**Product**
A battery-powered, four-rotor spraying drone for crops.

**Who needs it and why**
Farmers and spraying contractors treat small, scattered fields that a tractor can't enter. One person carries the drone in a light truck, sets it up at the field's edge and sprays several tanks a day.

**Targets**
- Liquid: 10 litre tank, 9 kg carried in flight
- Take-off mass: under 25 kg, the limit of its aircraft class
- Application: 8 litres per hectare at 15 km/h over a 4 m swath
- Endurance: one 9 litre load sprayed on one charge
- Lift: at least 1.7 times the take-off weight
- Supply: 44.4 V lithium packs, which users' chargers suit; about 3 kW in loaded hover

**Size**
- At most 2.1 m long and 2.1 m wide with the propellers turning
- At most 700 mm high
- Stowed for the truck: within 900 × 900 mm

**Use and care**
- Stowing, changing packs, draining and cleaning the filter need no tools
- Spray mist, dew and dust every working day; electronics must keep working
- If the radio link is lost, it stops spraying, returns and lands
- Carries the remote identification that the rules require

**Volume and maker**
- 300 a year
- Made by a small machine shop that also assembles the aircraft
- The shop can't cut carbon-fibre sheet
- Moulds must be simple ones; no hardened steel dies at this volume

**Design reasoning**

## What 25 kg asks of each rotor

At the mass limit each rotor carries 25 × 9.81 / 4 = 61 N in hover. I size the structure for 120 N a rotor, which gives 480 / 245 = 1.96 times the weight.

Propeller size decides the battery. A 30 inch propeller sweeps 0.456 m², so ideal hover power is 61^1.5 / √(2 × 1.2 × 0.456) = about 460 W. A 24 inch one sweeps 0.292 m² and needs 25 % more. With the same gap between discs, a 36 inch one would reach 2.14 m across, over the limit. I take 30 inches, with rotor axes 1,070 mm apart. That leaves 308 mm between discs and 1,832 mm over the tips.

At 75 % of ideal efficiency, hover takes 612 W a rotor. At 3,000 rpm that is 1.9 N m, against the motor's rated 2.4. At 120 N and 4,200 rpm it is about 3.8 N m, against a 4.5 peak. A 100 rpm/V outrunner suits 44.4 V and drives the propeller directly. The lower of its two 6001 bearings takes the thrust, which is small for it.

## Two packs, because of the plugs

Each speed controller is limited to 44 A, so full throttle can draw 176 A. One large pack would put all of that through one 90 A plug. Two 8 Ah packs in parallel put 88 A through each.

Spraying 9 litres at 0.8 L/min takes 11.3 minutes. At the full-load current of about 70 A throughout, that uses 13 of 16 Ah. The current falls as the tank empties.

## Tank under the frame, hung from the arms

On top of the frame, the 168 mm deep tank would reach about 725 mm on these legs, and any leak would run into the electronics. Below it, the canopy roof at 604 mm is the highest point. The packs lie in a bay in the tank's top. They lift 35 mm over its front edge and slide out forwards, under the lower shell.

The tank hangs on two bent tubes, clipped to the leg clamps on the arms 201 mm from the centre. The tank's weight therefore enters the arms directly, outside the centre plates, which hold the arms' root moments.

Rotational moulding makes this closed shape in polyethylene with a simple mould and a 2.5 mm wall. It asks for leaning bay walls, tapered drain wells and blind pockets for the threaded inserts. Filler and sump necks are turned and spin-welded on, since their threads need accuracy.

## Arms: stiff tube, plain clamps

Each arm is 35 × 32 mm carbon tube in two lengths, bought cut and drilled. At the outer root clamp the moment is 120 N × 0.625 m = 75 N m. Over a section modulus of 1,268 mm³ that is 59 MPa, against 600. Aluminium tube of the same size would add about 0.4 kg, which the mass limit doesn't allow.

Two milled clamps, 40 mm apart, hold each root between two 2 mm plates. The outer one takes about 2 kN. Only the inner clamp has a dowel, so the tube isn't drilled where it bends most. The plates are laser-cut 6061, since this shop can't cut carbon sheet.

## A fold that misses the legs

Open, the pods span 1,158 mm, so the arms must fold. Folding down fails: the nozzle reaches 190 mm below the arm, and would swing into the leg on the same diagonal. The arms fold sideways instead, by 130° about a vertical pin 377 mm from the centre. With the blades turned back along them, the stowed drone measures about 790 × 740 mm.

At the fold, full thrust gives 120 × 0.38 = 46 N m. A latch would hold one side only, while landing and gusts load the others. I use a union sleeve: an M45 × 1.5 thread on the inner half, and a lip on a 45° cone of the outer half. It pulls the end faces together against a load from any side. It leaves its thread after five turns, slides back and stays on the arm.

Hand-tight it gives an estimated 0.6 kN. That holds about 0.6 kN × 21.5 mm = 13 N m before the joint tips on the edge of its faces. Beyond that, sleeve and end faces carry the moment as a pair of forces of about 1.1 kN. The wear and fatigue of a joint that opens in flight are still to be worked out.

Fork, tongue and sleeve are turned and milled 6061, anodised. Disc springs press a steel plate on each hinge bush, so friction holds the folded arm on nearly level ground.

## Spray from the downwash

One nozzle hangs under each motor. One pump feeds the front pair and the other the rear pair. The brief needs 4 m × 250 m/min = 0.1 ha/min, or 0.8 L/min. One pair of size 01 tips passes that at 3.1 bar, below the pump's 3.3 bar bypass. All four tips sharing 0.8 L/min would run at about a quarter of that pressure, too low for a good fan. Running both pairs doubles the dose.

Nozzles in a pair are 1,070 mm apart. Two 110° fans span 4 m from about 1 m above the crop, before downwash.

Liquid runs through the sump filter and flow meter to the pumps on the front crossbar. Suction hose is 8 mm, delivery hose 6 mm. A loop lets the outlet cap come down with its filter. A hand cock beside it drains the tank.

## Legs that bend before the arms do

For a landing at three times the weight, on all four feet, each leg takes 184 N at up to 198 mm from its clamp. That is 36 N m, or 123 MPa in 18 × 1.5 mm tube, against about 170 MPa yield. On two feet the same landing would bend the legs. Each skid frame unbolts, but this stays open: the legs need a thicker wall, or the buyer must agree to bent ones, and his answer isn't in yet. The 6063 tube is bent, then aged.

## Keeping mist out

Canopy and lower shell are vacuum-formed ASA with 3° of draft, since simple moulds serve at 300 a year. A sponge T-seal is squeezed from 1.5 to 1 mm between their rims. Rubber rings close the arm openings, and slit grommets take the leads. The circuit boards are varnished, with their sockets masked. The lower shell and the pods have drains.

Power and signal leads run inside the arms, with slack in waves beside the fold. Their keyed power plugs part at the arm's root. The cases of the flight controller and the pump board are printed nylon, which needs no tool.

## Building and servicing it

Entry rings and leg clamps go on the tubes before the forks are bonded. Finished arms drop into their saddles and plug in, and the upper plate closes the clamps. Flight electronics, shells, legs, tank, crossbar, hoses, propellers and packs follow. An arm comes out again after the canopy, upper plate, tank, crossbar and legs are off.

## Against the brief

- **Tank and load:** 9 kg carried. The 10 litres aren't shown: the 10.3 to the brim are an estimate, so a first tank must be filled and measured.
- **Under 25 kg:** missed by about 0.35 kg. The budget is 15.2 + 9 = 24.2 kg, but a sum of the pieces gives 15.9 + 9 = 24.9 kg, without leads and hoses. The arms' supply leads, 5.8 m at 40 g/m, add 0.23 kg, and the other leads and the hoses about 0.22 kg, which makes 25.35 kg. A full 10 litres would add another kilogram, so the operator's instructions call for 9 kg of mix, weighed out and poured into an empty tank. A line on the wall is too coarse: 2 mm over some 0.05 m² of surface is already 0.1 litre. The 0.35 kg, and whatever the catches and switches below and any thicker legs will add, have to be saved elsewhere, first of all in the milled parts and plates.
- **8 L/ha over 4 m:** to be tested. The tips need 3.1 bar and the bypass opens at 3.3, which leaves only 0.2 bar for losses in hoses and anti-drip valves. If they take more, the bypass must be set higher. The swath depends on the downwash.
- **One load per charge:** 13 of 16 Ah calculated; to be flown.
- **Lift of 1.7:** to be tested, above all on nearly empty packs. The controllers' limit of 44 A × 44.4 V × 0.82 = 1.6 kW a rotor gives about 116 N, or 1.9 times the weight. 1.7 times takes 3,900 rpm, so 39 V plus losses, and the packs must be landed before they sag below that.
- **44.4 V, 3 kW:** voltage met; 4 × 612 W at 82 % drive efficiency is 3.0 kW, to be tested.
- **Sizes:** met, at 1,832 of 2,100 mm long and wide, 604 of 700 mm high and about 790 × 740 of 900 × 900 mm stowed.
- **No tools:** met for folding, packs, draining and filter, by sleeves, straps, cock and screw cap.
- **Mist, dew and dust:** to be tested with the electronics running.
- **Lost link:** satellite receiver and height radar are fitted; the return is to be tested.
- **Remote identification:** unit fitted; its compliance with the rules is still to be shown.
- **Simple moulds, no carbon sheet cut:** met, with vacuum forming, rotational moulding and bought carbon parts.
- **300 a year:** not shown; the shop's hours for some 70 milled and turned pieces an aircraft must be worked out.
- **One person:** about 16.35 kg to lift without liquid, to be tried.

Hazards remain open. A failed motor brings the aircraft down, and the motor lines have no fuse because a blown one would do the same. So the flight controller must start the motors only once a fence has been set for the field, and keep the aircraft inside it, which isn't in the model yet. The operator's instructions allow nobody in the fence, or so near that a falling aircraft could reach them. The buyer has yet to say whether that is enough. The packs' protection boards must still be tested on a shorted line. The battery plugs are the only isolator, and at full throttle each carries 88 of its 90 A only if the packs share evenly. The sharing must be measured, and the controllers' limit lowered or larger plugs fitted if it is uneven. Swapped signal plugs would flip the aircraft, so those of the four motors have 5, 7, 8 and 9 ways, and none fits another motor's socket. This takes a controller case 94 mm long, where four alike would need 86 mm. The first motor's plug still fits the pumps' socket beside its own. There the motor would stand still, and the aircraft would tip over at take-off. So the flight controller allows take-off only once each motor's current, at idle, has answered its own throttle. Nothing senses an unlocked sleeve, and hover's 61 N × 0.38 m = 23 N m already exceeds the 13 N m of a hand-tight one. Each needs a catch against turning back, and a switch that lets the motors start only when it is home. Both needs are missed, and the model that follows has neither part. The catch has to hold wherever the thread comes tight, and let go by hand. The switch has to stay dry, and its lead has to reach the flight controller. Friction alone keeps the arms folded only to about 10° of tilt by estimate, at a friction of 0.15. So a hook-and-loop strap, 20 mm wide and 3 m long, is to come with the aircraft; the model lacks it so far. It goes round all four folded arms at the pods, under the propellers, for carrying and driving, and stays in the truck during flight.

The catches, the switches, the weight to be saved, the short-circuit test and the other open points all hold up its release.

design.py (build123d, millimetres) builds the pieces and their assembly, and ends with product, the parts list, where each made piece names the folder of its shop programs. Its other words: bodies: what moves as one, the first standing still; joins: how the copies of a body hold; joints: a tree, each at 0 in the pose drawn; stops: copies that meet at the end of a range; cables: drawn only; order: each copy with the way it comes from, and how far; show: about six seconds of the product at work; carries: the load of its use; yearly: how many are made in a year; spec: the ratings, loads, sizes and flows of such a product; drives: what moves each axis; tools: tool points with their payload; balances: it walks, flies, swims or balances. Part 1 of 5:

FILE: design.py
"""Agricultural spraying quadcopter with four folding arms and a 10 litre tank. The nose points to -y."""

import functools
import math

from build123d import *


UP = (Align.CENTER, Align.CENTER, Align.MIN)
DOWN = (Align.CENTER, Align.CENTER, Align.MAX)
SIDES = (1, -1)
CLEAR = {3: 3.4, 4: 4.5, 5: 5.5}  # clearance holes
PITCH = {2.5: 0.45, 3: 0.5, 4: 0.7, 5: 0.8, 6: 1}


def polar(radius, degrees):
    return radius * math.cos(math.radians(degrees)), radius * math.sin(math.radians(degrees))


def ring_of(diameter, count, start=0):
    return [polar(diameter / 2, start + 360 * k / count) for k in range(count)]


def grid(x, y):
    return [(a * x, b * y) for a in SIDES for b in SIDES]


# ---- Layout
ROTOR_XY = 535  # rotor axes from the middle, along x and y
REACH = ROTOR_XY * math.sqrt(2)
ARM_Z = 532  # arm axes and the seam of the shells, above the floor
ARM_ANGLES = (-135, -45, 45, 135)  # front left, front right, rear right, rear left

# ---- Canopy and lower shell: right halves of their plans, from the nose to the tail
CANOPY_WALL, SHELL_WALL = 1.5, 2  # the lower shell carries the grommets and the lamp
SHELL_DRAFT, SHOULDER_BLEND = 3, 4
SEAM_PLAN = [(36, -178), (74, -168), (76, -142), (145, -73), (142, -48), (130, -30), (151, 100), (80, 171)]
PLAN_BLENDS = [26, 12, 6, 7, 9, 9, 12, 12]  # length of the blend at each corner
CANOPY = dict(
    band=28, height=72, belly=57, nose=[(-2, 14), (-2, 13)],
    middle=[(32, -124), (68, -118), (84, -108), (110, -68), (110, -42), (103, -20), (117, 92), (72, 128)],
    roof=[(26, -52), (48, -50), (58, -46), (65, -39), (67, -25), (66, -12), (72, 24), (50, 30)])
LOWER_SHELL = dict(
    band=26, height=32, belly=31, nose=[(-1, 10), (-2, 8)],
    middle=[(35, -165), (71, -158), (74, -140), (142, -72), (139, -49), (127, -30), (148, 99), (79, 168)],
    roof=[(34, -157), (65, -152), (68, -137), (135, -70), (132, -52), (119, -31), (141, 96), (76, 161)])
FRONT_FACE_R = (SEAM_PLAN[2][0] - SEAM_PLAN[2][1]) / math.sqrt(2)  # where the arms leave the shells
REAR_FACE_R = (SEAM_PLAN[6][0] + SEAM_PLAN[6][1]) / math.sqrt(2)

# ---- Tank: 10 litres, with a third of a litre of air over them
TANK_WALL, TANK_EDGE = 2.5, 10
TANK_TOP, TANK_PARTING, TANK_BOTTOM = 400, 360, 232
TANK_X = 134  # the flat flanks, where the hangers hold it
TANK_PLAN = [(92, -178), (124, -144), (142, -40), (142, 122), (54, 166), (54, 316)]  # right half
TANK_SIDE = [(-215, 420), (-215, 340), (-66, 224), (24, 224), (80, 294), (330, 342), (330, 420)]  # y, z
TANK_FRONT = [(54, TANK_BOTTOM), (121, 276), (TANK_X, 340), (TANK_X, 388), (121, TANK_TOP)]  # x, z of the right half
PANEL_PLAN, PANEL_EDGE = [(74, -184), (94, -160), (94, -100)], 6  # the raised front panel, which runs out on the chin
PANEL_SIDE = [(-215, 397), (-215, 329), (-90, 249), (-90, 397)]
BAY_X, BAY_Y, BAY_FLOOR, BAY_LEAN, BAY_CORNER, BAY_COVE, BAY_EDGE = 86, (-148, 104), 376, 8, 8, 5, 6
SCALLOP_R, SCALLOP_DEPTH, SCALLOP_YS, RIB_R = 30, 5, (-104, -52, 0, 52), 16  # ribs in the bay's flanks
REAR_RIB_X, REAR_RIB_H, REAR_RIB_RUN = (26, 62), 7, 10  # two ribs in its rear wall, which stop the packs
DISH_AT, DISH_R, DISH_DEPTH = (104, -132), 40, 4  # a shallow dish in each front corner of the rim
WELLS, WELL_D, WELL_DRAFT, WELL_EDGE = [(0, -55), (-68, 86), (68, 86)], 10, 3, 4  # the bay drains through three wells, moulded through the tank and narrowest at the parting
LEDGE_X, LEDGE_Y, LEDGE_Z, LEDGE_LEAN = 63, -111, (364, 389), 15  # the packs' front stop, at its foot under the bay's floor
HUMP_X, HUMP_Y, HUMP_Z, HUMP_LEAN = 48, (120, 190), (386, 409), 20  # ahead of the neck
NOTCH_X, NOTCH_Y, NOTCH_FLOOR = 36, -166, 381
NECK_Y, NECK_D, NECK_TOP, NECK_MOUTH, NECK_PITCH = 260, 72, 420, 56, 3
NECK_FLANGE_D, NECK_FLANGE_T, NECK_HOLE, NECK_RELIEF_D, THREAD_RELIEF = 84, 3, 62, 68, 5
TANK_RIM_NUTS = grid(108, 22)
TANK_NOTCH_NUT = (0, -177)
TANK_NUT_Y, TANK_NUT_Z = 55, 376  # inserts in the flanks
NUT_D, NUT_L, NUT_HEAD_D, NUT_HEAD, POCKET_L = 8.5, 11, 10, 1, 12  # blind M5 inserts
OUTLET_Y, OUTLET_HOLE, OUTLET_D, OUTLET_CAP_D = -2, 28, 16, 44
COCK_THREAD, COCK_PITCH, COCK_SPIGOT, COCK_D, COCK_L, COCK_BORE, COCK_BALL, COCK_STEM = 9.728, 0.907, 7, 14, 32, 6, 9, 4  # the drain cock, G1/8
SUMP_D, SUMP_PITCH, SUMP_H, SUMP_MOUTH, SUMP_FLANGE_D, SUMP_RELIEF_D, SUMP_RELIEF = 36, 2, 15, 22, 46, 33, 3.5  # M36 x 2
CAP_WALL, CAP_DEPTH, CAP_D, CAP_FLUTES, CAP_FLUTE_D, CAP_FLUTE_DEPTH, CAP_FLUTE_L, VENT_HOLE = 3, 18, 86, 16, 10, 2, 12, 8
SEAL_T, SEAL_SQUEEZE, STRAINER_RIM, STRAINER_SEAT_D, STRAINER_SEAT = 2, 0.4, 1, 61, 1.2
CAP_Z = NECK_TOP + SEAL_T - SEAL_SQUEEZE  # the cap's ceiling

# ---- Centre frame
PLATE_T = 2
CLAMP_H, CLAMP_W, CLAMP_T, CLAMP_GAP, CLAMP_BOLT_Y = 22.5, 54, 8, 0.5, 22
CLAMP_RS = (88, 128)  # only the inner clamp has a dowel: the tube is not drilled where it bends most
LOWER_PLATE_Z, DECK_Z = ARM_Z - CLAMP_H - PLATE_T, ARM_Z + CLAMP_H + PLATE_T
FLOOR_Z = ARM_Z - LOWER_SHELL["height"]
SPACER_H = LOWER_PLATE_Z - FLOOR_Z - SHELL_WALL
UPPER_PLAN, PLATE_CORNER = [(62, -130), (118, -74), (118, -30), (133, 61), (64, 130)], 8
LOWER_PLAN = [(62, -130), (117, -75), (60, -18), (60, 18), (117, 75), (52, 140)]
PLATE_WINDOW, PLATE_EYE = [(52, -110), (10, -66)], 60  # right half of the window between two arms; the hole in the middle
POSTS = grid(30, 122)
LEAD_TIE_X, LEAD_TIE_Y, LEAD_D = 68.5, (-21, -3), 6  # where the packs' leads are tied up under the upper plate
LEAD_HOLES, GROMMET_HOLE = [(-96, -24), (96, -24)], 25  # an XT90 plug passes the hole
PACK_WAYS, FEED_WAY, SIGNAL_WAYS = [(3, -3.5), (3, 3.5)], (-5, 0), [(-3.5, -6), (-3.5, 6)]  # through the left grommet
STATUS_HOLE, STATUS_D, STATUS_AT, PLATE_GROMMET = 11, 22, (0, 126), (16, 12)  # the lamp's plug, 9.2 across its corners, passes the hole and the grommet's bore
DECK_HOLES, DECK_HOLE_D = [(0, -56), (0, 56)], (72, 22)
DECK_WINDOWS, ARM_EYE = {(0, 96): (84, 32), (0, 0): (64, 30), (0, -102): (36, 30)}, 24  # centre: size; a hole between the two clamps of each arm
BRACKET_YS, BRACKET_T, BRACKET_W, BRACKET_FOOT, BRACKET_LEG, BRACKET_HOLE, BRACKET_DROP = (5, 55), 3, 12, 27, 17, 20, 12
RIM_SEAL_T, RIM_SEAL_FOOT, RIM_SEAL_LIP, RIM_SEAL_INSET, RIM_SEAL_WEB, SEAM_GAP = 1.5, 7, 5, 0.3, 4.5, 1
STAY_YS, STAY_D, STAY_BORE, STAY_PAD_D, STAY_PAD_T, INSERT_HOLE, INSERT_L = (-149, 149), 9, 5.5, 24, 3, 4, 6  # two stays hold the canopy's nose and tail down on the seal
SHELL_DRAINS, SHELL_DRAIN_D = [(s * x, y) for x, y in ((54, -146), (62, 152)) for s in SIDES], 4  # in the floor's corners, the lowest places at any tilt
RING_D, RING_T, RING_NECK, RING_NECK_L, NOTCH_D = 50, 5, 43, 7, 42.5
SOFT_PAD, PAD_SQUEEZE = 1, 0.3  # sealing washers and the lamp's tape
DOWEL_D, DOWEL_L, PRESS = 4, 8, 0.02  # dowels sit in holes reamed this much under size
LEAD_IN, TUBE_PLAY = 0.4, 0.1

# ---- Arms; x runs out along the arm
TUBE_D, TUBE_BORE, BOND_GAP = 35, 32, 0.1
ROOT_R, FOLD_R = 78, 377
SOCKET_D, FORK_SOCKET, TONGUE_SOCKET = 40, (-77, -27), (22, 67)
FORK_SCREW_X, RIVET_X, RIVET_ANGLES = -49, 32, (0, 90, 180)
RIVET_D, RIVET_HOLE, RIVET_HEAD, RIVET_SINK, RIVET_CONE = 3.2, 3.3, 6, 0.3, 120  # the heads lie under the socket's face, so that the sleeve slides over them
JOINT_D, JOINT_BORE, MOUTH_D, LIGHT_BORE = 43, 18, 18.5, 32  # inside the sleeve
WAY_D, WAY_Y, WAY_CORNER, WAY_DEPTH, WAY_CHAMFER = 34, 7.5, 6, 20, 0.8  # the leads' way is widened, all but a flat beside the pin
LOCK_D, LOCK_PITCH, LOCK_THREAD = 45, 1.5, (-21.5, -13.5)  # M45 x 1.5 on the fork, 6g/6H as anodised, greased
LOCK_ALLOWANCE, PLASTIC_ALLOWANCE = 0.12, 0.2  # each half of a thread is cut this far from its basic pitch diameter; anodising takes back 0.02
CONE_X = 15  # where the tongue's collar slopes down to its socket
PIN_D, PIN_L, PIN_Y, PIN_SPOT, PIN_TAP = 5, 23, 15, 6, 8
HINGE_BUSH_D, HINGE_BUSH_L, HINGE_FLANGE_D, HINGE_FLANGE_T, HINGE_PLAY = 7, 4.5, 10, 1, 0.03
BRAKE_T, BRAKE_PLAY = 0.5, 0.1  # a keyed plate on each bush's flange
DISC_T, DISC_RISE, DISC_LEFT, DISCS = 0.5, 0.25, 0.05, 2  # disc springs DIN 2093 A 10, two nested on each plate: 690 N
LUG_L, LUG_Y, LUG_T, LUG_ROUND = 5.5, 9.5, 10, 4  # the lug alone carries an unlocked arm
BRAKE_Z = LUG_T / 2 + HINGE_FLANGE_T
SLOT_W = 2 * (BRAKE_Z + BRAKE_T + DISCS * DISC_T + DISC_LEFT)
SLOT_DEPTH, RELIEF_DEPTH, RELIEF_Y = 8.5, 13, 4.5
STOP_FLAT, STOP_FLAT_X = 5.5, 16.5  # from the pin: a flat on the lug, which lies on a ramp in the slot when the arm is folded
GROOVE_X, GROOVE_D, CORD_D = (-24, LOCK_THREAD[0]), 43, 1.5
SLEEVE_D, SLEEVE_X, SLEEVE_STEP, SLEEVE_TAIL_D = 50, (-25, 20), 13, 47
SLEEVE_THREAD, SLEEVE_HOLLOW_D, SLEEVE_GUIDE_X, SLEEVE_BORE, SLEEVE_LIP_D = (-21, -13), 45.4, 10, 43.4, 40.3
STOP_RING_X, STOP_WIRE = 64, 1.6
FLUTES, FLUTE_D, FLUTE_DEPTH = 36, 8, 0.4
FOLD_RANGE, BLADE_RANGE = 130, (-92, 126)
TIE_RS, TIE_W, TIE_T, HOSE_DROP = (266, 448, 605), 3.6, 1.2, 35
LOCK_TRAVEL = STOP_RING_X - STOP_WIRE / 2 - SLEEVE_X[1]
WAVE_STEP, WAVE_RISE, BRAID_D = 28, 21, 10.5  # slack of the leads in the tubes, and their sleeve at the fold
HOSE_D, SUCTION_D = 6, 8
ARM_LEAD_D, ARM_SIGNAL_D, PHASE_D = 4, 2.5, 3
ARM_LEADS = (ARM_LEAD_D, ARM_LEAD_D, ARM_SIGNAL_D)  # plus, minus, signal
ROOT_WAYS, POD_WAYS = [(3.6, -6.4), (-3.6, -6.4), (0, 6)], [(2.4, -4.5), (-2.4, -4.5), (0, -1.4)]  # y, z of these where they enter and leave the tubes

# ---- Motor pods; x and z from the rotor axis at the arm's height
POD_D, POD_Z, POD_WALL, POD_CEILING = 88, (-13, 9), 2, 3
POD_BOLTS, POD_BOSS_D, POD_BOSS_BLEND = ring_of(77, 4, 45), 9, 5.5
SADDLE_X, TUBE_END_X, STOP_X, SADDLE_D, SADDLE_W, SADDLE_FLANGE, SADDLE_KEEL = -97, -53.5, -45.5, 41, 54, 6, 20
SADDLE_BOLTS, SADDLE_DOWEL_X, MOUNT_CAP_FLANGE = [(x, s * 23.5) for x in (-88, -70) for s in SIDES], -79, 5
NECK_BLEND, POD_BOLT_DEPTHS = 6.5, (10, 13)  # tapped, drilled
WIRE_WAY_D, WIRE_WAY_Z, LAMP_X, LAMP_HOLE = 18, -2.5, -48, 3  # an XT60 plug passes the way
PHASE_AT, PHASE_HOLE, PHASE_WAYS = (32.5, 0), 12, ring_of(4.6, 3)
LAMP_SIZE = (20, 14, 8)
SEAL_BUSH_L, SEAL_BUSH_RIM, SEAL_BUSH_GRIP, WAY_FLAT_X, POD_DRAINS = 4, 1.5, 0.5, -41, ring_of(74, 4)
ANCHOR_AT, ANCHOR_LOOP, ANCHOR_EYE = (-34, -11), 8.8, (7, 2)  # the tie that holds the leads in the pod: its screw, its loop, and its eye's diameter and thickness
COVER_T, COVER_PAD_D, COVER_PAD = 3, 60, 2
ESC_SIZE, ESC_BOLTS, THERMAL_PAD = (44, 34, 11), [(0, s * 24) for s in SIDES], 0.5
MOTOR_Z, MOTOR_H, MOTOR_BOLTS = POD_Z[1], 38, ring_of(44, 4, 45)
STATOR_D, STATOR_Z, TEETH, MAGNETS, BACK_IRON = 79, (11, 28), 36, 40, 1.5  # the back iron is the steel ring behind the magnets
SHAFT_D, BEARING_D, BEARING_W, BEARING_ZS, TOWER_D = 12, 28, 8, (3, 21), 34  # 6001-2RS
HUB_Z, HUB_T, HUB_D, HUB_W, HUB_BOLTS = MOTOR_Z + MOTOR_H, 6, 42, 22, ring_of(31, 4, 45)
PIVOT_X, HUB_POST_X, HUB_POST_D, BUSH_D, BUSH_L, HUB_PLATE_T, WASHER_T = 33, 18.5, 7, 8, 8, 2.5, 0.5
SPRING_D, SPRING_T, SPRING_FREE, SPRING_GAP = 16, 0.6, 1.05, 0.75  # disc spring DIN 2093 B 16: 380 N on each blade's root
ROOT_D, ROOT_T = 20, BUSH_L - 2 * WASHER_T - SPRING_GAP
BLADE_Z = HUB_Z + HUB_T + WASHER_T + ROOT_T / 2
BLADE = [  # from the pivot: x, leading edge, trailing edge, pitch angle, thickness, rise
    (5, 7, -7, 0, 5.4, 0), (18, 9, -11, 7, 5.6, 0), (32, 12, -22, 15, 6, 1), (48, 14, -35, 20, 5.5, 2), (70, 15, -42, 21, 5, 2), (110, 16, -41, 16, 4.5, 2), (160, 15, -37, 12, 4, 2.5),
    (220, 13, -30, 9, 3.2, 3), (280, 10.5, -22.5, 7.5, 2.5, 3.5), (320, 8, -17, 6.5, 2, 4), (340, 6.5, -13, 6, 1.7, 4), (348, 4, -9, 6, 1.4, 4)]
CAMBER, CAMBER_RUN = 0.04, 45  # of the chord; the length from the root over which it grows
PROP_TURNS = (90, 90, 91, 94)

# ---- Nozzles; z from the pod's underside
STEM_Z = POD_Z[0] - COVER_T
STEM_D, STEM_L, STEM_FLANGE_D, STEM_FLANGE_T, STEM_BOLT_D, STEM_BOLT_HOLE, STEM_PILOT_D = 16, 78, 30, 3.5, 23, 3.2, 12
STEM_NECK_D, STEM_NECK_L, STEM_PORT_Z, STEM_BOSS_X, STEM_BOSS_W, STEM_BOSS_BLEND = 17, 16, -64, 13, 12, 5.5
STEM_NECK_SCREW_Z = -12
STEM_BOSS_Z = (STEM_PORT_Z - STEM_BOSS_W / 2, STEM_PORT_Z + STEM_BOSS_W / 2)
STEM_BOLTS = ring_of(STEM_BOLT_D, 4, 45)  # a key passes the boss
STEM_PORT_DEPTHS = (7, 14)  # tapped, drilled
STEM_BORE, STEM_BORE_L, STEM_HOLLOW_D, STEM_HOLLOW_L = 5, 18, 9.5, 50
SPIGOT_D, SPIGOT_L, SEAL_BORE, SEAL_BORE_L, SPIGOT_GROOVE, SPIGOT_GROOVE_D = 11, 6, 9, 11, (7.5, 9.5), 6.5  # the nozzle's plug-in spigot
NOZZLE_SCREW_Z, VALVE_Z, VALVE_D, VALVE_FLUTES, NOZZLE_CAP_Z, NOZZLE_CAP_L, TIP_L = 3.5, -45, 33, 12, -68, 26, 27.5  # from the stem's lower end
FITTING_L = 19

# ---- Landing gear
LEG_D, LEG_WALL, LEG_XY, LEG_TOP, KNEE_Z, LEG_BEND = 18, 1.5, 142, 499, 407, 54
SKID_XY, FOOT_D, FOOT_TOP, FOOT_END, COLLAR_D, COLLAR_L, RUBBER_GRIP = 282, 34, 94, 165, 22, 25, 0.6
SKID_Z = FOOT_D / 2
LEG_R = LEG_XY * math.sqrt(2)
LEG_CLAMP_L, LEG_SOCKET_D, LEG_LUG_Z, LEG_SOCKET_Z, LEG_SLIT = 30, 24, -31, -68, 1.5
LEG_BORE = LEG_D + TUBE_PLAY
STRAP_GAP, STRAP_ROOT_Z, LEG_KEY_X, LEG_LEAD_IN = 12, -12, 10.5, 1  # the window between the ring's two straps; a screw in one of them
LEG_PINCH, LEG_BOLT_Z = [(s * 9, -25.5) for s in SIDES], -41
HANGER_D, HANGER_WALL, HANGER_OFFSET, HANGER_TOP, HANGER_Z, HANGER_BEND = 12, 1.5, 30, 484, 404, 30
CLIP_Z, CLIP_H, CLIP_WALL, CLIP_SLIT, CLIP_BOLT_X, CLIP_BLEND = 466, 14, 3, 3, 19, 3.5
CLIP_MIDDLE = CLIP_Z + CLIP_H / 2
GRIP_W, GRIP_H, GRIP_BACK, GRIP_FRONT, GRIP_BOLT_Z, GRIP_TAIL_T, GRIP_TAIL_END, GRIP_BLEND = 12, 26, 9.5, 8.5, 9.5, 4, 6.5, 7  # the split clamps that hold the tank on its hangers
GRIP_DOWEL_D, GRIP_DOWEL_L = 3, 6
BAR_D, BAR_WALL, BAR_Z, BAR_SPARE_X = 14, 1.5, 259, 38
BAR_END_D, BAR_END_L, BAR_END_SOCKET, BAR_END_TIP, BAR_END_PIN = 18, 38, 15, -6, -31  # x from the leg's axis
SKID_PATH = [(LEG_XY, -LEG_XY, LEG_TOP), (LEG_XY, -LEG_XY, KNEE_Z), (SKID_XY, -SKID_XY, SKID_Z), (SKID_XY, SKID_XY, SKID_Z), (LEG_XY, LEG_XY, KNEE_Z), (LEG_XY, LEG_XY, LEG_TOP)]
HANGER_PATH = [(0, s * (LEG_XY - HANGER_OFFSET), z) for s, z in ((-1, HANGER_TOP), (-1, HANGER_Z), (1, HANGER_Z), (1, HANGER_TOP))]
LEG_WAY = (Vector(SKID_PATH[1]) - Vector(SKID_PATH[2])).normalized()  # up the front right leg
BAR_XY = LEG_XY + (SKID_XY - LEG_XY) * (KNEE_Z - BAR_Z) / (KNEE_Z - SKID_Z)
BAR_HALF = BAR_XY - BAR_END_L + BAR_END_SOCKET
LEG_LEAN = math.degrees(math.asin(-LEG_WAY.X))  # from square to the crossbar
BAR_ROLL = math.degrees(math.atan2(LEG_WAY.Y, LEG_WAY.Z))
BAR_END_TAP = (8.5, 10.5)  # tapped, drilled
SADDLE_WASHER_D, SADDLE_WASHER_T = 12, 1.5
LEG_BOLT_RISE = 4.5  # the bolt that holds the crossbar's end lies this far up the leg

# ---- Pumps and driver box
SHEET_T = 2
BAR_CLAMP_L, BAR_CLAMP_W, BAR_CLAMP_H, BAR_CLAMP_BOLT = 12, 28, 9.5, 10.5
PUMP_TILT, PUMP_CLAMP_X = 16, 19
PUMP_PLATE = [(-32, -16), (32, -16), (32, 72), (70, 110), (90, 110), (90, 168), (-40, 168), (-40, 214), (-78, 214), (-90, 168), (-90, 110), (-70, 110), (-32, 72)]  # y runs back from the crossbar
PUMP_WINDOWS = {(0, 127): (26, 56), (-53, 139): (46, 30), (53, 139): (46, 30)}  # centre: size
PUMP_X, PUMP_Y, PUMP_DROP, PUMP_PAD, PUMP_BOLTS = 36, 139, 21, 2, [(x, s * 22) for x in (-12, 46) for s in SIDES]
PUMP_HEAD, PUMP_MOTOR_D, PUMP_MOTOR_X, PUMP_PORT = 20, 36, 64, 32
METER_AT, METER_RISE, PUMP_PLATE_T = (-60, 200), 11, 3
METER_PORT_L, OUTLET_PORT = 22, (16, -27)
HOSE_LOOP, METER_RETURN = 88, (-118, 142)  # how far the tank's hose loops back, and where the meter's hose turns
FRONT_TEE, REAR_TEE, SUCTION_TEE, TEE_ARM, UNION_Z, UNION_L = (-49, -181, 298), (70, 200, 408), (-46, 245), 18, 258, 30
BOX_X, BOX_W, BOX_H, BOX_D, BOX_WALL, BOX_Z = -119, 64, 58, 26, 2, 265
BOX_PLATE_W, BOX_BOLTS, BOX_EAR, BOX_EAR_T, BOX_CLAMP_X, BOX_BOSS = 80, grid(36, 22), 8, 3, 22, (12, 9, 4)  # the boss under the gland: half widths at its foot and top, height
BOX_BOARD, BOX_BOARD_BOLTS, BOX_BOARD_Z, BOX_POST_D = (54, 46), [(s * 22, -s * 18) for s in SIDES], 19, 6.4
BOX_GLAND, BOX_ENTRY_Z, BOX_HOLE, BOX_FEED_X, BOX_SIDE_Y, BOX_WAYS = 10, 14.5, 12, -21, -7.5, ring_of(4.6, 3, -30)
GASKET_T, GASKET_GAP, GASKET_W, BONDED_SEAL = 2, 1.2, 4, (3.1, 7.5, 1)
FEED_D, SIGNAL_D = 4, 3
FEED_PORT, SIGNAL_PORT, PUMP_PORTS, METER_PORT = (-BOX_FEED_X, 16, 90), (0, 16, 90), [(-5, 3.5, 180), (-5, BOX_SIDE_Y, 180)], (-5, -18, 180)  # mouths of the pump board's sockets: x, y, heading
XH_PITCH, XH_SIZES = 2.5, {2: (7, 7.4, 6.1), 3: (7, 9.9, 6.1)}  # JST XH, side entry, by ways
SHELF_DROP, SHELF_L, RADAR_SIZE, RADAR_BOLTS = 37, 30, (62, 50, 11), [(s * 24, 20) for s in SIDES]

# ---- Electrics
PACK_SIZE, PACK_Y, PAD_SIZE, PAD_Y = (79, 215, 56), -6, (150, 88, 2), 5
PAD_SINK, PAD_PLAY = 1, 1  # a recess in the floor keeps the pad, since glue does not hold on polyethylene
PACK_Z = BAY_FLOOR - PAD_SINK + PAD_SIZE[2]
BELT_Z, STRAP_W, STRAP_T, STRAP_LAP = (399, 424), 20, 1.5, 130
PLUGS = [((-80, -60, 456), 25), ((23, -52, 462), 50)]  # middle, lean
PLUG_SIZE = (12, 21, 26)
POWER_BOARD, POWER_BOARD_R, POWER_BOARD_T, POWER_BOLTS, STANDOFF = 54, 56, 2, grid(15, 47), 10
PACK_PADS, MODULE_PADS, FEED_PADS = [(x, y) for x in (-44, 44) for y in (-8, 8)], [(-4, 44), (4, 44)], [(-2, -48), (2, -48)]
POWER_BOARD_Z = LOWER_PLATE_Z + PLATE_T + STANDOFF
XT60_SIZE, XT60_PITCH, XT60_PIN_DEPTH, XT60_PIN_HOLE, PACK_PAD_HOLE = (17.2, 15.5, 8.2), 7.2, 15.35, 2.7, 4.2
FC_BOARD, FC_BOLTS, FC_PORT_Y, FC_PORT_GAP, FC_PORT_PLAY, FC_PORT_BAY = (88, 50), grid(40, 21), 24, 1.8, 0.3, 72
FC_ROWS = {-1: (5, 5, 4, 4, 4, 9), 1: (8, 4, 6, 3, 4, 7)}  # ways of the front and rear sockets: three for the power module, four for the 5 V units, five for the pumps and the first motor, six for the programmer, seven to nine for the other motors
FC_CASE, FC_WALL, FC_BOSS, FC_SEAT, FC_SPLIT, FC_TOP, FC_PAD = (94, 56), 2, 6.4, 7, 8.6, 17, 3
FC_Z, BOARD_T = DECK_Z + FC_PAD, 1.6
GH_PITCH, GH_H = 1.25, 4.3
GH_SIZES = {ways: (4.1, 4.5 + GH_PITCH * (ways - 1), GH_H) for ways in range(3, 10)}  # JST GH, side entry, by ways
MODULES = {  # name: size, place
    "Receiver": ((24, 40, 10), (-74, 22, DECK_Z)),
    "Remote ID unit": ((24, 32, 10), (74, 22, DECK_Z)),
    "Power module": ((50, 30, 14), (0, 92, LOWER_PLATE_Z + PLATE_T))}
GNSS_D, GNSS_H, GNSS_AT = 50, 12, (0, -104, DECK_Z)


def frame(at, z=(0, 0, 1), x=None):
    """A place whose z axis points along z."""
    return Location(Plane(origin=at, z_dir=z, x_dir=x))


def both_sides(half):
    """An outline from its right half."""
    return [*half, *((-x, y) for x, y in reversed(half))]


def turned(profile, axis=Axis.Z):
    """A solid of revolution from (radius, height) corners."""
    with BuildPart() as part:
        with BuildSketch(Plane.XZ):
            Polygon(*(profile if axis == Axis.Z else [(h, r) for r, h in profile]), align=None)
        revolve(axis=axis)
    return part.part


def rod(start, way, diameter, length):
    return Solid.make_cylinder(diameter / 2, length, Plane(origin=start, z_dir=way))


def drill(start, way, diameter, depth):
    """Takes a hole out of the part that is being built."""
    add(rod(start, way, diameter, depth), mode=Mode.SUBTRACT)


def lead_in(mouth, way, diameter, size=LEAD_IN):
    """Chamfers the mouth of a bore in the part that is being built."""
    add(Solid.make_cone(diameter / 2 + size, diameter / 2, size, Plane(origin=mouth, z_dir=way)), mode=Mode.SUBTRACT)


def block(xs, ys, zs):
    return Solid.make_box(xs[1] - xs[0], ys[1] - ys[0], zs[1] - zs[0], Plane((xs[0], ys[0], zs[0])))


# ---------------------------------------------------------------- Covers

def inset(plan, amounts):
    """The plan with each corner moved in, so that its two sides come in by that corner's amount."""
    points, out = [Vector(p) for p in plan], []
    for k, p in enumerate(points):
        a, b = (p - points[k - 1]).normalized(), (points[(k + 1) % len(points)] - p).normalized()
        q = p + Vector(-a.Y - b.Y, a.X + b.X) * (amounts[k] if isinstance(amounts, list) else amounts) / (1 + a.dot(b))
        out.append((q.X, q.Y))
    return out


def waterline(plan, z):
    """A closed outline at height z: the plan's sides, blended at each corner."""
    points, blends, corners = [Vector(*p, z) for p in plan], PLAN_BLENDS + PLAN_BLENDS[::-1], []
    for k, p in enumerate(points):
        ends = [p + (q - p) * min(blends[k] / (q - p).length, 0.45) for q in (points[k - 1], points[(k + 1) % len(points)])]
        corners.append((ends[0], p, ends[1]))
    return Wire([e for k, c in enumerate(corners) for e in (Edge.make_line(corners[k - 1][2], c[0]), Edge.make_bezier(*c))])


def cover_body(band, height, belly, nose, middle, roof, wall=0, skirt=0):
    """A cover, rim down on z = 0: a drafted band, and a crown that sweeps from it past the middle plan to the roof. With wall: the room inside it."""
    seam = both_sides(SEAM_PLAN)
    shoulder = inset(seam, band * math.tan(math.radians(SHELL_DRAFT)))[:len(SEAM_PLAN)]
    shoulder = both_sides([(x + dx, y + dy) for (x, y), (dx, dy) in zip(shoulder, nose)] + shoulder[len(nose):])
    ribs = [[Vector(*p, z) for p, z in zip(rib, (0, band, belly, height))] for rib in zip(seam, shoulder, both_sides(middle), both_sides(roof))]

    def level(points, climbs):
        plan, amounts = [(p.X, p.Y) for p in points], []
        for p, q, climb in zip(points, inset(plan, 1), climbs):
            inward = Vector(q[0] - p.X, q[1] - p.Y)
            amounts.append(wall * math.tan(math.atan2(climb.Z, climb.dot(inward) / inward.dot(inward)) / 2))
        return plan, amounts, points[0].Z - wall

    def along(curves, ts):
        """Waterlines through parabolas that are given by three points each."""
        levels = [level([a * (1 - t) ** 2 + b * 2 * t * (1 - t) + c * t * t for a, b, c in curves], [(b - a) * (1 - t) + (c - b) * t for a, b, c in curves]) for t in ts]
        return [waterline(inset(plan, amounts), z) for plan, amounts, z in levels]

    bands, crowns = [(a, (a + b) / 2, b) for a, b, _, _ in ribs], [rib[1:] for rib in ribs]
    leave, join = 1 - SHOULDER_BLEND / band, min(0.3, SHOULDER_BLEND / (belly - band) / 3)
    shoulders = [(a + (b - a) * leave, b, b * (1 - join) ** 2 + c * 2 * join * (1 - join) + d * join ** 2) for a, b, c, d in ribs]
    foot, top = along(bands, ((wall - skirt) / band, leave))
    crown = along(crowns, [join + (1 - join) * k / 4 for k in range(5)])
    lofts = (Solid.make_loft([foot, top], ruled=True), Solid.make_loft([top, *along(shoulders, (0.5,)), crown[0]]), Solid.make_loft(crown))
    sides = [f for solid in lofts for f in solid.faces() if f.bounding_box().size.Z > 0.01]
    return Solid(Shell([Face(foot), *sides, Face(crown[-1])])).fix()


@functools.cache
def cover(name):
    shape, wall = {"canopy": (CANOPY, CANOPY_WALL), "lower shell": (LOWER_SHELL, SHELL_WALL)}[name]
    return cover_body(**shape, skirt=-SEAM_GAP / 2) - cover_body(**shape, wall=wall, skirt=1)


def soft_box(xs, ys, zs, radius, lean=0):
    """A box with round edges whose sides lean out upward."""
    with BuildPart() as box:
        with BuildSketch(Plane.XY.offset(zs[0])):
            with Locations((sum(xs) / 2, sum(ys) / 2)):
                Rectangle(xs[1] - xs[0], ys[1] - ys[0])
        extrude(amount=zs[1] - zs[0], taper=-lean)
        fillet(box.edges(), radius)
    return box.part


def rounded_hull(plan, views, radius, wall):
    """What a plan and the other views have in common, with round edges; with wall, the room in it."""
    with BuildPart() as hull:
        with BuildSketch(Plane.XY.offset(TANK_TOP)):
            Polygon(*inset(both_sides(plan), radius), align=None)
        extrude(amount=TANK_BOTTOM - TANK_TOP)
        for plane, outline in views:
            with BuildSketch(plane):
                Polygon(*inset(outline, radius), align=None)
            extrude(amount=400, both=True, mode=Mode.INTERSECT)
        offset(amount=radius - wall)
    return hull.part


def battery_bay(wall):
    rear, (inner, outer), run = BAY_Y[1] + REAR_RIB_H, REAR_RIB_X, REAR_RIB_RUN / 2
    with BuildSketch() as plan:
        Polygon(*both_sides([(BAY_X, BAY_Y[0]), (BAY_X, rear), (outer + run, rear), (outer - run, BAY_Y[1]), (inner + run, BAY_Y[1]), (inner - run, rear)]), align=None)
        fillet(plan.vertices().filter_by(lambda v: abs(v.X) < BAY_X - 1), RIB_R)
        fillet(plan.vertices().filter_by(lambda v: abs(v.X) > BAY_X - 1), BAY_CORNER)
        with Locations(*[(s * (BAY_X + SCALLOP_DEPTH - SCALLOP_R), y) for s in SIDES for y in SCALLOP_YS]):
            Circle(SCALLOP_R)
        fillet(plan.vertices().filter_by(lambda v: abs(abs(v.X) - BAY_X) < 0.01 and min(abs(v.Y - y) for y in SCALLOP_YS) < SCALLOP_R), RIB_R)
        if wall:
            offset(amount=wall)
    with BuildPart() as bay:
        extrude(Plane.XY.offset(BAY_FLOOR - wall) * plan.sketch, amount=TANK_TOP - BAY_FLOOR + 10)
        draft(bay.faces().filter_by(Plane.XY, reverse=True), Plane.XY.offset(BAY_FLOOR), -BAY_LEAN)
        fillet(bay.edges().group_by(Axis.Z)[0], BAY_COVE + wall)
    return bay.part


def well(wall):
    """Two tapered pins of the mould, which meet at the parting."""
    flank = [(WELL_D / 2 + wall + abs(z - TANK_PARTING) * math.tan(math.radians(WELL_DRAFT)), z) for z in (TANK_BOTTOM - 1, TANK_PARTING, BAY_FLOOR + 1)]
    return turned([(0, flank[0][1]), *flank, (0, flank[-1][1])])


@functools.cache
def tank_body(wall=0):
    """The tank's outside; with wall, the room in it."""
    core = rounded_hull(TANK_PLAN, ((Plane.YZ, TANK_SIDE), (Plane.XZ, both_sides(TANK_FRONT))), TANK_EDGE, wall)
    panel = rounded_hull(PANEL_PLAN, ((Plane.YZ, PANEL_SIDE),), PANEL_EDGE, wall)
    bay = battery_bay(wall)
    ledge = soft_box((wall - LEDGE_X, LEDGE_X - wall), (BAY_Y[0] - 20, LEDGE_Y - wall), (LEDGE_Z[0], LEDGE_Z[1] - wall), BAY_EDGE - wall, -LEDGE_LEAN)
    hump = soft_box((wall - HUMP_X, HUMP_X - wall), (HUMP_Y[0] + wall, HUMP_Y[1] - wall), (HUMP_Z[0], HUMP_Z[1] - wall), BAY_EDGE - wall, -HUMP_LEAN)
    with BuildPart() as body:
        add(core)
        add(bay, mode=Mode.SUBTRACT)
        fillet(body.faces().filter_by(Plane.XY).sort_by(Axis.Z)[-1].inner_wires()[0].edges(), BAY_EDGE - wall)
        add([panel - block((-TANK_X, TANK_X), (BAY_Y[0] - 16, 0), (BAY_FLOOR - 20, TANK_TOP)), ledge, hump])
        add(soft_box((-NOTCH_X - wall, NOTCH_X + wall), (PANEL_PLAN[0][1] - 30, NOTCH_Y + wall), (NOTCH_FLOOR - wall, TANK_TOP + 30), 3 + wall, 5), mode=Mode.SUBTRACT)
        for depth, grow in ((0, PAD_PLAY + wall), (PAD_SINK, PAD_PLAY / 2)):
            with BuildSketch(Plane((0, PAD_Y, BAY_FLOOR - wall - depth))):
                RectangleRounded(PAD_SIZE[0] + 2 * grow, PAD_SIZE[1] + 2 * grow, 4 + grow)
        loft(ruled=True, mode=Mode.SUBTRACT)
        with Locations(*WELLS):
            add(well(wall), mode=Mode.SUBTRACT)
        fillet(body.edges(Select.NEW), WELL_EDGE - wall)
        with Locations(*[(s * DISH_AT[0], DISH_AT[1], TANK_TOP + DISH_R - DISH_DEPTH) for s in SIDES]):
            Sphere(DISH_R + wall, rotation=(90, 0, 90), mode=Mode.SUBTRACT)
    return body.part


def wall_place(y, z, side):
    """On the inside of the canopy's flank, z pointing out through it, x level."""
    a, b = (Vector(*p) for p in SEAM_PLAN[5:7])
    along = (b - a).normalized()
    out, lean = Vector(along.Y, -along.X), math.radians(SHELL_DRAFT)
    at = a + along * ((y - a.Y) / along.Y) - out * (CANOPY_WALL / math.cos(lean) + z * math.tan(lean)) + Vector(0, 0, z)
    flip = lambda v: Vector(side * v.X, v.Y, v.Z)
    return Plane(origin=flip(at), x_dir=flip(along) * side, z_dir=flip(out * math.cos(lean) + Vector(0, 0, math.sin(lean))))


def bracket_place(y, side):
    """Where a bracket's corner lies: under the upper plate, against the canopy; x points out."""
    wall = wall_place(y, CLAMP_H, side)
    return frame(wall.origin + Vector(0, 0, ARM_Z), x=(wall.z_dir.X, wall.z_dir.Y, 0))


BRACKETS = [(y, side) for side in SIDES for y in BRACKET_YS]
CANOPY_SCREWS = [wall_place(y, CLAMP_H - BRACKET_DROP, side) for y, side in BRACKETS]
BRACKET_BOLTS = [(bracket_place(y, side) * Pos(-BRACKET_HOLE, 0)).position for y, side in BRACKETS]
NOTCHES = [(angle, FRONT_FACE_R if angle < 0 else REAR_FACE_R) for angle in ARM_ANGLES]


def arm_notches():
    for angle, face in NOTCHES:
        drill((*polar(face + 2, angle), 0), (*polar(-1, angle), 0), NOTCH_D, 14)


def make_canopy():
    with BuildPart() as canopy:
        add(cover("canopy"))
        arm_notches()
        for wall in CANOPY_SCREWS:
            drill(wall.origin - wall.z_dir, wall.z_dir, CLEAR[3], 5)
    return canopy.part


LOWER_SHELL_HOLES = {CLEAR[3]: POSTS + [(0, y) for y in STAY_YS], GROMMET_HOLE: LEAD_HOLES, STATUS_HOLE: [STATUS_AT], SHELL_DRAIN_D: SHELL_DRAINS}


def make_lower_shell():
    """Built rim down, as it is formed."""
    with BuildPart() as shell:
        add(cover("lower shell"))
        arm_notches()
        for d, places in LOWER_SHELL_HOLES.items():
            for x, y in places:
                drill((x, y, LOWER_SHELL["height"] + 1), (0, 0, -1), d, 5)
    return shell.part


def lining(shape, wall, height):
    """A strip on the inside of a cover, from the seam up to that height."""
    with BuildPart() as strip:
        add(cover_body(**shape, wall=wall, skirt=1))
        add(block((-ROTOR_XY, ROTOR_XY), (-ROTOR_XY, ROTOR_XY), (0, height)), mode=Mode.INTERSECT)
        add(cover_body(**shape, wall=wall + RIM_SEAL_T, skirt=2), mode=Mode.SUBTRACT)
    return strip.part


@functools.cache
def seal_ring():
    """A T section: its foot is stuck inside the lower shell, its web is squeezed between the rims, and its lip stands behind the canopy's rim"""
    with BuildPart() as ring:
        with BuildSketch(Plane.XY.offset(-SEAM_GAP / 2)):
            for amount, mode in ((RIM_SEAL_INSET, Mode.ADD), (RIM_SEAL_WEB, Mode.SUBTRACT)):
                add(Face(waterline(inset(both_sides(SEAM_PLAN), amount), 0)), mode=mode)
        extrude(amount=RIM_SEAL_T, dir=(0, 0, 1))
        add([lining(CANOPY, CANOPY_WALL, RIM_SEAL_LIP), lining(LOWER_SHELL, SHELL_WALL, RIM_SEAL_FOOT).rotate(Axis.Y, 180)])
    return ring.part


def rim_seal(towards):
    """The length from one arm's entry ring to the next."""
    with BuildPart() as seal:
        add(seal_ring())
        add(block((RING_NECK / 2, ROTOR_XY), (RING_NECK / 2, ROTOR_XY), (-RING_D, RING_D)).rotate(Axis.Z, towards - 45), mode=Mode.INTERSECT)
    return seal.part


def make_nose_seal():
    return rim_seal(-90)


def make_right_seal():
    return rim_seal(0)


def make_left_seal():
    return rim_seal(180)


def make_tail_seal():
    return rim_seal(90)


def stay(y):
    """Its pad is bonded into the canopy's crown. A screw from below draws its foot onto the lower shell's floor"""
    foot, up = SHELL_WALL - LOWER_SHELL["height"], (0, 0, 1)
    with BuildPart() as post:
        add(rod((0, y, 0), up, STAY_PAD_D, CANOPY["height"]))
        add(cover_body(**CANOPY, wall=CANOPY_WALL + STAY_PAD_T, skirt=1), mode=Mode.SUBTRACT)
        add(rod((0, y, 0), up, STAY_D, CANOPY["height"]))
        add(cover_body(**CANOPY, wall=CANOPY_WALL, skirt=1), mode=Mode.INTERSECT)
        add(rod((0, y, foot), up, STAY_D, -foot))
        drill((0, y, foot), up, INSERT_HOLE, 2 * INSERT_L)
        drill((0, y, foot + 2 * INSERT_L), up, STAY_BORE, CANOPY["height"])
    return post.part


def make_nose_stay():
    return stay(STAY_YS[0])


def make_tail_stay():
    return stay(STAY_YS[1])


def make_stay_insert():
    return turned([(1.5, 0), (INSERT_HOLE / 2, 0), (INSERT_HOLE / 2, -INSERT_L), (1.5, -INSERT_L)])


def make_entry_ring():
    """Grips the tube; the two shells close on its neck."""
    bore = TUBE_D / 2 - 0.4
    with BuildPart() as ring:
        with BuildSketch(Plane.XZ) as section:
            Polygon((bore, -RING_NECK_L), (RING_NECK / 2, -RING_NECK_L), (RING_NECK / 2, 0), (RING_D / 2, 0), (RING_D / 2, RING_T), (bore, RING_T), align=None)
            fillet(section.vertices().group_by(Axis.Y)[-1].sort_by(Axis.X)[-1], 3)
        revolve(axis=Axis.Z)
    return ring.part


def make_shell_bracket():
    lean = math.tan(math.radians(SHELL_DRAFT))
    thick = BRACKET_T * math.hypot(1, lean)
    tip = Vector(BRACKET_LEG * lean, -BRACKET_LEG)
    back = tip - Vector(1, lean).normalized() * BRACKET_T
    with BuildPart() as bracket:
        with BuildSketch(Plane.XZ) as section:
            Polygon((-BRACKET_FOOT, 0), (-BRACKET_FOOT, -BRACKET_T), (BRACKET_T * lean - thick, -BRACKET_T), (back.X, back.Y), (tip.X, tip.Y), (0, 0), align=None)
            fillet(section.vertices().sort_by_distance((0, 0, 0))[0], 2 * BRACKET_T)
            fillet(section.vertices().sort_by_distance((-BRACKET_T, -BRACKET_T, 0))[0], BRACKET_T)
        extrude(amount=BRACKET_W / 2, both=True)
        drill((-BRACKET_HOLE, 0, 0), (0, 0, -1), 3, BRACKET_T)
        drill((BRACKET_DROP * lean, 0, -BRACKET_DROP), (-1, 0, -lean), 3, 2 * BRACKET_T)
    return bracket.part


# ---------------------------------------------------------------- Centre frame

CLAMP_BOLTS = [tuple((Rot(0, 0, angle) * Pos(r, s * CLAMP_BOLT_Y)).position)[:2] for angle in ARM_ANGLES for r in CLAMP_RS for s in SIDES]
ARM_EYES = [polar(sum(CLAMP_RS) / 2, angle) for angle in ARM_ANGLES]
LOWER_PLATE_HOLES = {ARM_EYE: ARM_EYES, CLEAR[4]: CLAMP_BOLTS, CLEAR[3]: POSTS + POWER_BOLTS, PLATE_GROMMET[0]: [STATUS_AT]}
LEAD_TIE_HOLES = [(s * LEAD_TIE_X, y) for s in SIDES for y in (LEAD_TIE_Y[0] - TIE_T / 2, LEAD_TIE_Y[1] + TIE_T / 2)]
UPPER_PLATE_HOLES = {ARM_EYE: ARM_EYES, CLEAR[4]: CLAMP_BOLTS + LEAD_TIE_HOLES, CLEAR[3]: POSTS + [(p.X, p.Y) for p in BRACKET_BOLTS]}


def centre_plate(plan, holes, windows):
    with BuildPart() as plate:
        with BuildSketch() as outline:
            Polygon(*both_sides(plan), align=None)
            fillet(outline.vertices(), PLATE_CORNER)
            for d, places in holes.items():
                with Locations(*places):
                    Circle(d / 2, mode=Mode.SUBTRACT)
            add(windows, mode=Mode.SUBTRACT)
        extrude(amount=PLATE_T)
    return plate.part


def plate_window():
    with BuildSketch() as window:
        Polygon(*both_sides(PLATE_WINDOW), align=None)
        fillet(window.vertices(), 5)
    return window.sketch


def make_lower_plate():
    return centre_plate(LOWER_PLAN, LOWER_PLATE_HOLES, [plate_window(), Circle(PLATE_EYE / 2)])


def make_upper_plate():
    return centre_plate(UPPER_PLAN, UPPER_PLATE_HOLES, [Pos(*p) * SlotOverall(*size) for p, size in (*((p, DECK_HOLE_D) for p in DECK_HOLES), *DECK_WINDOWS.items())])


def make_lead_tie():
    """Through the upper plate and round two leads, so that a pull on the plug stops short of their solder joints; its head is left out"""
    width, height = LEAD_TIE_Y[1] - LEAD_TIE_Y[0], PLATE_T + LEAD_D + 0.2
    with BuildPart() as tie:
        with BuildSketch(Plane.YZ) as loop:
            for grow, mode in ((TIE_T, Mode.ADD), (0, Mode.SUBTRACT)):
                with Locations((0, -height / 2)):
                    Rectangle(width + 2 * grow, height + 2 * grow, mode=mode)
            fillet(loop.vertices().filter_by(lambda v: v.Y < -height / 2), LEAD_D / 2 - 0.5)
        extrude(amount=TIE_W / 2, both=True)
    return tie.part


def root_clamp(side, hole):
    with BuildPart() as clamp:
        with BuildSketch(Plane.YZ):
            with Locations((0, side * (CLAMP_H + CLAMP_GAP) / 2)):
                Rectangle(CLAMP_W, CLAMP_H - CLAMP_GAP)
            Circle(TUBE_D / 2, mode=Mode.SUBTRACT)
        extrude(amount=CLAMP_T / 2, both=True)
        for s in SIDES:
            drill((0, s * CLAMP_BOLT_Y, 0), (0, 0, side), hole, CLAMP_H)
        if side < 0:
            drill((0, 0, 0), (0, 0, side), DOWEL_D - PRESS, CLAMP_H)
    return clamp.part


def make_root_saddle():
    return root_clamp(-1, 4)

def make_root_cap():
    return root_clamp(1, CLEAR[4])


# ---------------------------------------------------------------- Arms

def radial(x, degrees, radius):
    """On a tube along x, z pointing out of it; the angle runs from +y over the top."""
    return frame((x, *polar(radius, degrees)), (0, *polar(1, degrees)))


def arm_tube(span, dowel_x, holes, d):
    """Roll-wrapped carbon tube, sold cut to length and drilled."""
    with BuildPart() as tube:
        with BuildSketch(Plane.YZ.offset(span[0])):
            Circle(TUBE_D / 2)
            Circle(TUBE_BORE / 2, mode=Mode.SUBTRACT)
        extrude(amount=span[1] - span[0])
        drill((dowel_x, 0, 0), (0, 0, -1), DOWEL_D + TUBE_PLAY, TUBE_D)
        for x, angle in holes:
            drill((x, 0, 0), (0, *polar(1, angle)), d, TUBE_D)
    return tube.part


INNER_SPAN, OUTER_SPAN = (ROOT_R, FOLD_R + FORK_SOCKET[1]), (FOLD_R + TONGUE_SOCKET[0], REACH + TUBE_END_X)
FORK_SCREWS, RIVETS = [(FORK_SCREW_X, angle) for angle in (0, 180)], [(RIVET_X, angle) for angle in RIVET_ANGLES]


def make_inner_tube():
    return arm_tube(INNER_SPAN, CLAMP_RS[0], [(LEG_R + LEG_KEY_X, 0), *((FOLD_R + x, angle) for x, angle in FORK_SCREWS)], 3 + TUBE_PLAY)


def make_outer_tube():
    return arm_tube(OUTER_SPAN, REACH + SADDLE_DOWEL_X, [(FOLD_R + x, angle) for x, angle in RIVETS], RIVET_HOLE)


def on_cone(diameter):
    """A corner on the tongue's 45 degree seat."""
    return diameter / 2, CONE_X + (JOINT_D - diameter) / 2


SEAT_R, FLARE, STOP_GROOVE_X = (TUBE_D + BOND_GAP) / 2, (MOUTH_D - JOINT_BORE) / 2, (STOP_RING_X - STOP_WIRE / 2, STOP_RING_X + STOP_WIRE / 2)
FORK_SHANK = [(SOCKET_D / 2 - 0.5, FORK_SOCKET[0]), (SOCKET_D / 2, FORK_SOCKET[0] + 0.5), (SOCKET_D / 2, SLEEVE_X[0]), (LOCK_D / 2, SLEEVE_X[0])]
FORK_GROOVE = [(LOCK_D / 2, GROOVE_X[0]), (GROOVE_D / 2, GROOVE_X[0]), (GROOVE_D / 2, GROOVE_X[1]), (LOCK_D / 2, GROOVE_X[1])]
FORK_NOSE = [(LOCK_D / 2, LOCK_THREAD[1] - 1), (JOINT_D / 2, LOCK_THREAD[1]), (JOINT_D / 2, LUG_L)]
FORK_MOUTH = [(MOUTH_D / 2, LUG_L), (MOUTH_D / 2, 0), (JOINT_BORE / 2, -FLARE)]
FORK_INSIDE = [(JOINT_BORE / 2, -RELIEF_DEPTH), (LIGHT_BORE / 2, 1 - WAY_DEPTH), (LIGHT_BORE / 2, FORK_SOCKET[1]), (SEAT_R, FORK_SOCKET[1]), (SEAT_R, FORK_SOCKET[0] + 0.5), (SEAT_R + 0.5, FORK_SOCKET[0])]
TONGUE_COLLAR = [(JOINT_D / 2, -LUG_L), on_cone(JOINT_D), on_cone(SOCKET_D)]
TONGUE_GROOVE = [(SOCKET_D / 2, STOP_GROOVE_X[0]), *(((SOCKET_D - STOP_WIRE) / 2, x) for x in STOP_GROOVE_X), (SOCKET_D / 2, STOP_GROOVE_X[1])]
TONGUE_END = [(SOCKET_D / 2, TONGUE_SOCKET[1] - 0.5), (SOCKET_D / 2 - 0.5, TONGUE_SOCKET[1])]
TONGUE_INSIDE = [(SEAT_R + 0.5, TONGUE_SOCKET[1]), (SEAT_R, TONGUE_SOCKET[1] - 0.5), (SEAT_R, TONGUE_SOCKET[0]), (LIGHT_BORE / 2, TONGUE_SOCKET[0]), (LIGHT_BORE / 2, WAY_DEPTH - 1), (JOINT_BORE / 2, RELIEF_DEPTH)]
TONGUE_MOUTH = [(r, -x) for r, x in reversed(FORK_MOUTH)]


def leads_way():
    """Seen along the arm."""
    with BuildSketch() as way:
        Circle(WAY_D / 2)
        with Locations((WAY_Y, 0)):
            Rectangle(WAY_D, WAY_D, align=(Align.MIN, Align.CENTER), mode=Mode.SUBTRACT)
        fillet(way.vertices().filter_by(lambda v: v.X > 0), WAY_CORNER)
    return way.sketch


def shape_knuckle(side):
    """What fork and tongue share: a lug with a round back on that side of the butt face, and a way for the leads without a square edge."""
    with BuildSketch() as waste:
        Rectangle(LUG_L + 1, 2 * LOCK_D, align=(Align.MIN if side > 0 else Align.MAX, Align.CENTER))
        with Locations((0, LUG_Y + LOCK_D)):
            RectangleRounded(2 * LUG_L, 2 * LOCK_D, LUG_ROUND, mode=Mode.SUBTRACT)
    extrude(waste.sketch, amount=LOCK_D, both=True, mode=Mode.SUBTRACT)
    with BuildPart() as way:
        extrude(Plane.YZ * leads_way(), amount=-side * WAY_DEPTH)
        extrude(Plane.YZ * offset(leads_way(), WAY_CHAMFER, mode=Mode.PRIVATE), amount=-side * WAY_CHAMFER)
        chamfer(way.faces().filter_by(Plane.YZ).sort_by(lambda f: abs(f.center().X))[1].outer_wire().edges(), WAY_CHAMFER - 0.01)
    add(way.part, mode=Mode.SUBTRACT)


def on_ramp(along, clear=0):
    """A point on the fork's ramp, that far along it, as x and y from the pin."""
    return tuple(Vector(along, STOP_FLAT - clear).rotate(Axis.Z, FOLD_RANGE))[:2]


def slot_floor(clear, edge):
    """The slot's floor and ramp, as x and y from the pin: from the lug's back to that far outside the pin."""
    (x0, y0), (x1, y1) = on_ramp(0, clear), on_ramp(1, clear)
    return [(clear - SLOT_DEPTH, LUG_Y - PIN_Y), on_ramp((clear - SLOT_DEPTH - x0) / (x1 - x0), clear), on_ramp((edge - y0) / (y1 - y0), clear)]


def make_hinge_fork():
    """The inner half of the fold. Its cheeks carry the pin, and the sleeve screws onto it; the O-ring behind the thread seals the sleeve and drags on it, but is no catch against its turning back."""
    edge = LOCK_D / 2 - PIN_Y + 1
    with BuildPart() as fork:
        add(turned(FORK_SHANK + FORK_GROOVE + FORK_NOSE + FORK_MOUTH + FORK_INSIDE, Axis.X))
        shape_knuckle(1)
        with BuildSketch(Plane((0, PIN_Y, 0))):
            Polygon((LUG_L, edge), *slot_floor(0, edge)[:0:-1], (-SLOT_DEPTH, -PIN_Y), (LUG_L, -PIN_Y), align=None)
        extrude(amount=SLOT_W / 2, both=True, mode=Mode.SUBTRACT)
        for s in SIDES:
            drill((0, PIN_Y, 0), (0, 0, s), PIN_D - PRESS, PIN_L)
            drill((0, PIN_Y, s * PIN_L / 2), (0, 0, s), PIN_SPOT, PIN_L)
        for x, angle in FORK_SCREWS:
            drill((x, 0, 0), (0, *polar(1, angle)), 3, SOCKET_D)
    return fork.part


def countersink(diameter):
    """A corner on the cone under a rivet's head: radius, and height over the socket's face."""
    return diameter / 2, (diameter - RIVET_HEAD) / 2 / math.tan(math.radians(RIVET_CONE / 2)) - RIVET_SINK


def make_hinge_tongue():
    """The outer half of the fold. The sleeve's lip seats on its cone, and draws its butt face against the fork's."""
    rivet_hole = turned([(0, -SOCKET_D / 4), (RIVET_HOLE / 2, -SOCKET_D / 4), countersink(RIVET_HOLE), countersink(RIVET_HEAD + 2), (0, countersink(RIVET_HEAD + 2)[1])])
    with BuildPart() as tongue:
        add(turned(TONGUE_COLLAR + TONGUE_GROOVE + TONGUE_END + TONGUE_INSIDE + TONGUE_MOUTH, Axis.X))
        shape_knuckle(-1)
        for zs in ((LUG_T / 2, LOCK_D), (-LOCK_D, -LUG_T / 2)):
            add(block((-LUG_L, RELIEF_DEPTH), (RELIEF_Y, LOCK_D), zs), mode=Mode.SUBTRACT)
        add(block((-LUG_L, STOP_FLAT_X), (PIN_Y + STOP_FLAT, LOCK_D), (-LOCK_D, LOCK_D)), mode=Mode.SUBTRACT)
        drill((0, PIN_Y, -LUG_T), (0, 0, 1), HINGE_BUSH_D - PRESS, 2 * LUG_T)
        add([rivet_hole.moved(radial(x, angle, SOCKET_D / 2)) for x, angle in RIVETS], mode=Mode.SUBTRACT)
    return tongue.part


def make_tongue_rivet():
    """A countersunk blind rivet as set, wet in the bond's epoxy. It clamps tube and socket together, and its closed end is round."""
    r, bulb = RIVET_D / 2, 0.7 * RIVET_D
    under = math.sqrt((TUBE_BORE / 2) ** 2 - bulb ** 2) - SOCKET_D / 2
    return turned([(0, -1.5), (0.8, -1.5), (0.8, -RIVET_SINK), countersink(RIVET_HEAD), countersink(RIVET_D), (r, under), (bulb, under), (bulb, under - 1), (r, under - 2.5), (r / 2, under - 3.2), (0, under - 3.2)])


SLEEVE_OUTSIDE = [(SLEEVE_D / 2 - 1, SLEEVE_X[0]), (SLEEVE_D / 2, SLEEVE_X[0] + 1), (SLEEVE_D / 2, SLEEVE_STEP - 1.5), (SLEEVE_TAIL_D / 2, SLEEVE_STEP), (SLEEVE_TAIL_D / 2, SLEEVE_X[1] - 1.5), (SLEEVE_TAIL_D / 2 - 1.5, SLEEVE_X[1])]
SLEEVE_LIP = [(SLEEVE_LIP_D / 2, SLEEVE_X[1]), on_cone(SLEEVE_LIP_D), on_cone(SLEEVE_BORE)]
SLEEVE_HOLLOW = [(SLEEVE_BORE / 2, SLEEVE_GUIDE_X), (SLEEVE_HOLLOW_D / 2, SLEEVE_GUIDE_X), (SLEEVE_HOLLOW_D / 2, SLEEVE_THREAD[1]), *((LOCK_D / 2, x) for x in SLEEVE_THREAD[::-1])]
SLEEVE_MOUTH = [(SLEEVE_HOLLOW_D / 2, SLEEVE_THREAD[0]), (SLEEVE_HOLLOW_D / 2, SLEEVE_X[0] + 1), (SLEEVE_HOLLOW_D / 2 + 0.5, SLEEVE_X[0])]
FLUTE_CENTRES = ring_of(SLEEVE_D + FLUTE_D - 2 * FLUTE_DEPTH, FLUTES, 180 / FLUTES)


def make_lock_sleeve():
    """A union nut: its thread takes the fork, and its lip the tongue."""
    with BuildPart() as sleeve:
        add(turned(SLEEVE_OUTSIDE + SLEEVE_LIP + SLEEVE_HOLLOW + SLEEVE_MOUTH, Axis.X))
        for y, z in FLUTE_CENTRES:
            drill((SLEEVE_X[0], y, z), (1, 0, 0), FLUTE_D, SLEEVE_X[1] - SLEEVE_X[0])
    return sleeve.part


def make_hinge_pin():
    """Pressed into the fork's cheeks, and kept there by a screw in each end. It runs in the bushes alone"""
    with BuildPart() as pin:
        add(dowel(PIN_D, PIN_L))
        for z, way in ((0, 1), (PIN_L, -1)):
            drill((0, 0, z), (0, 0, way), 3, PIN_TAP)
    return pin.part
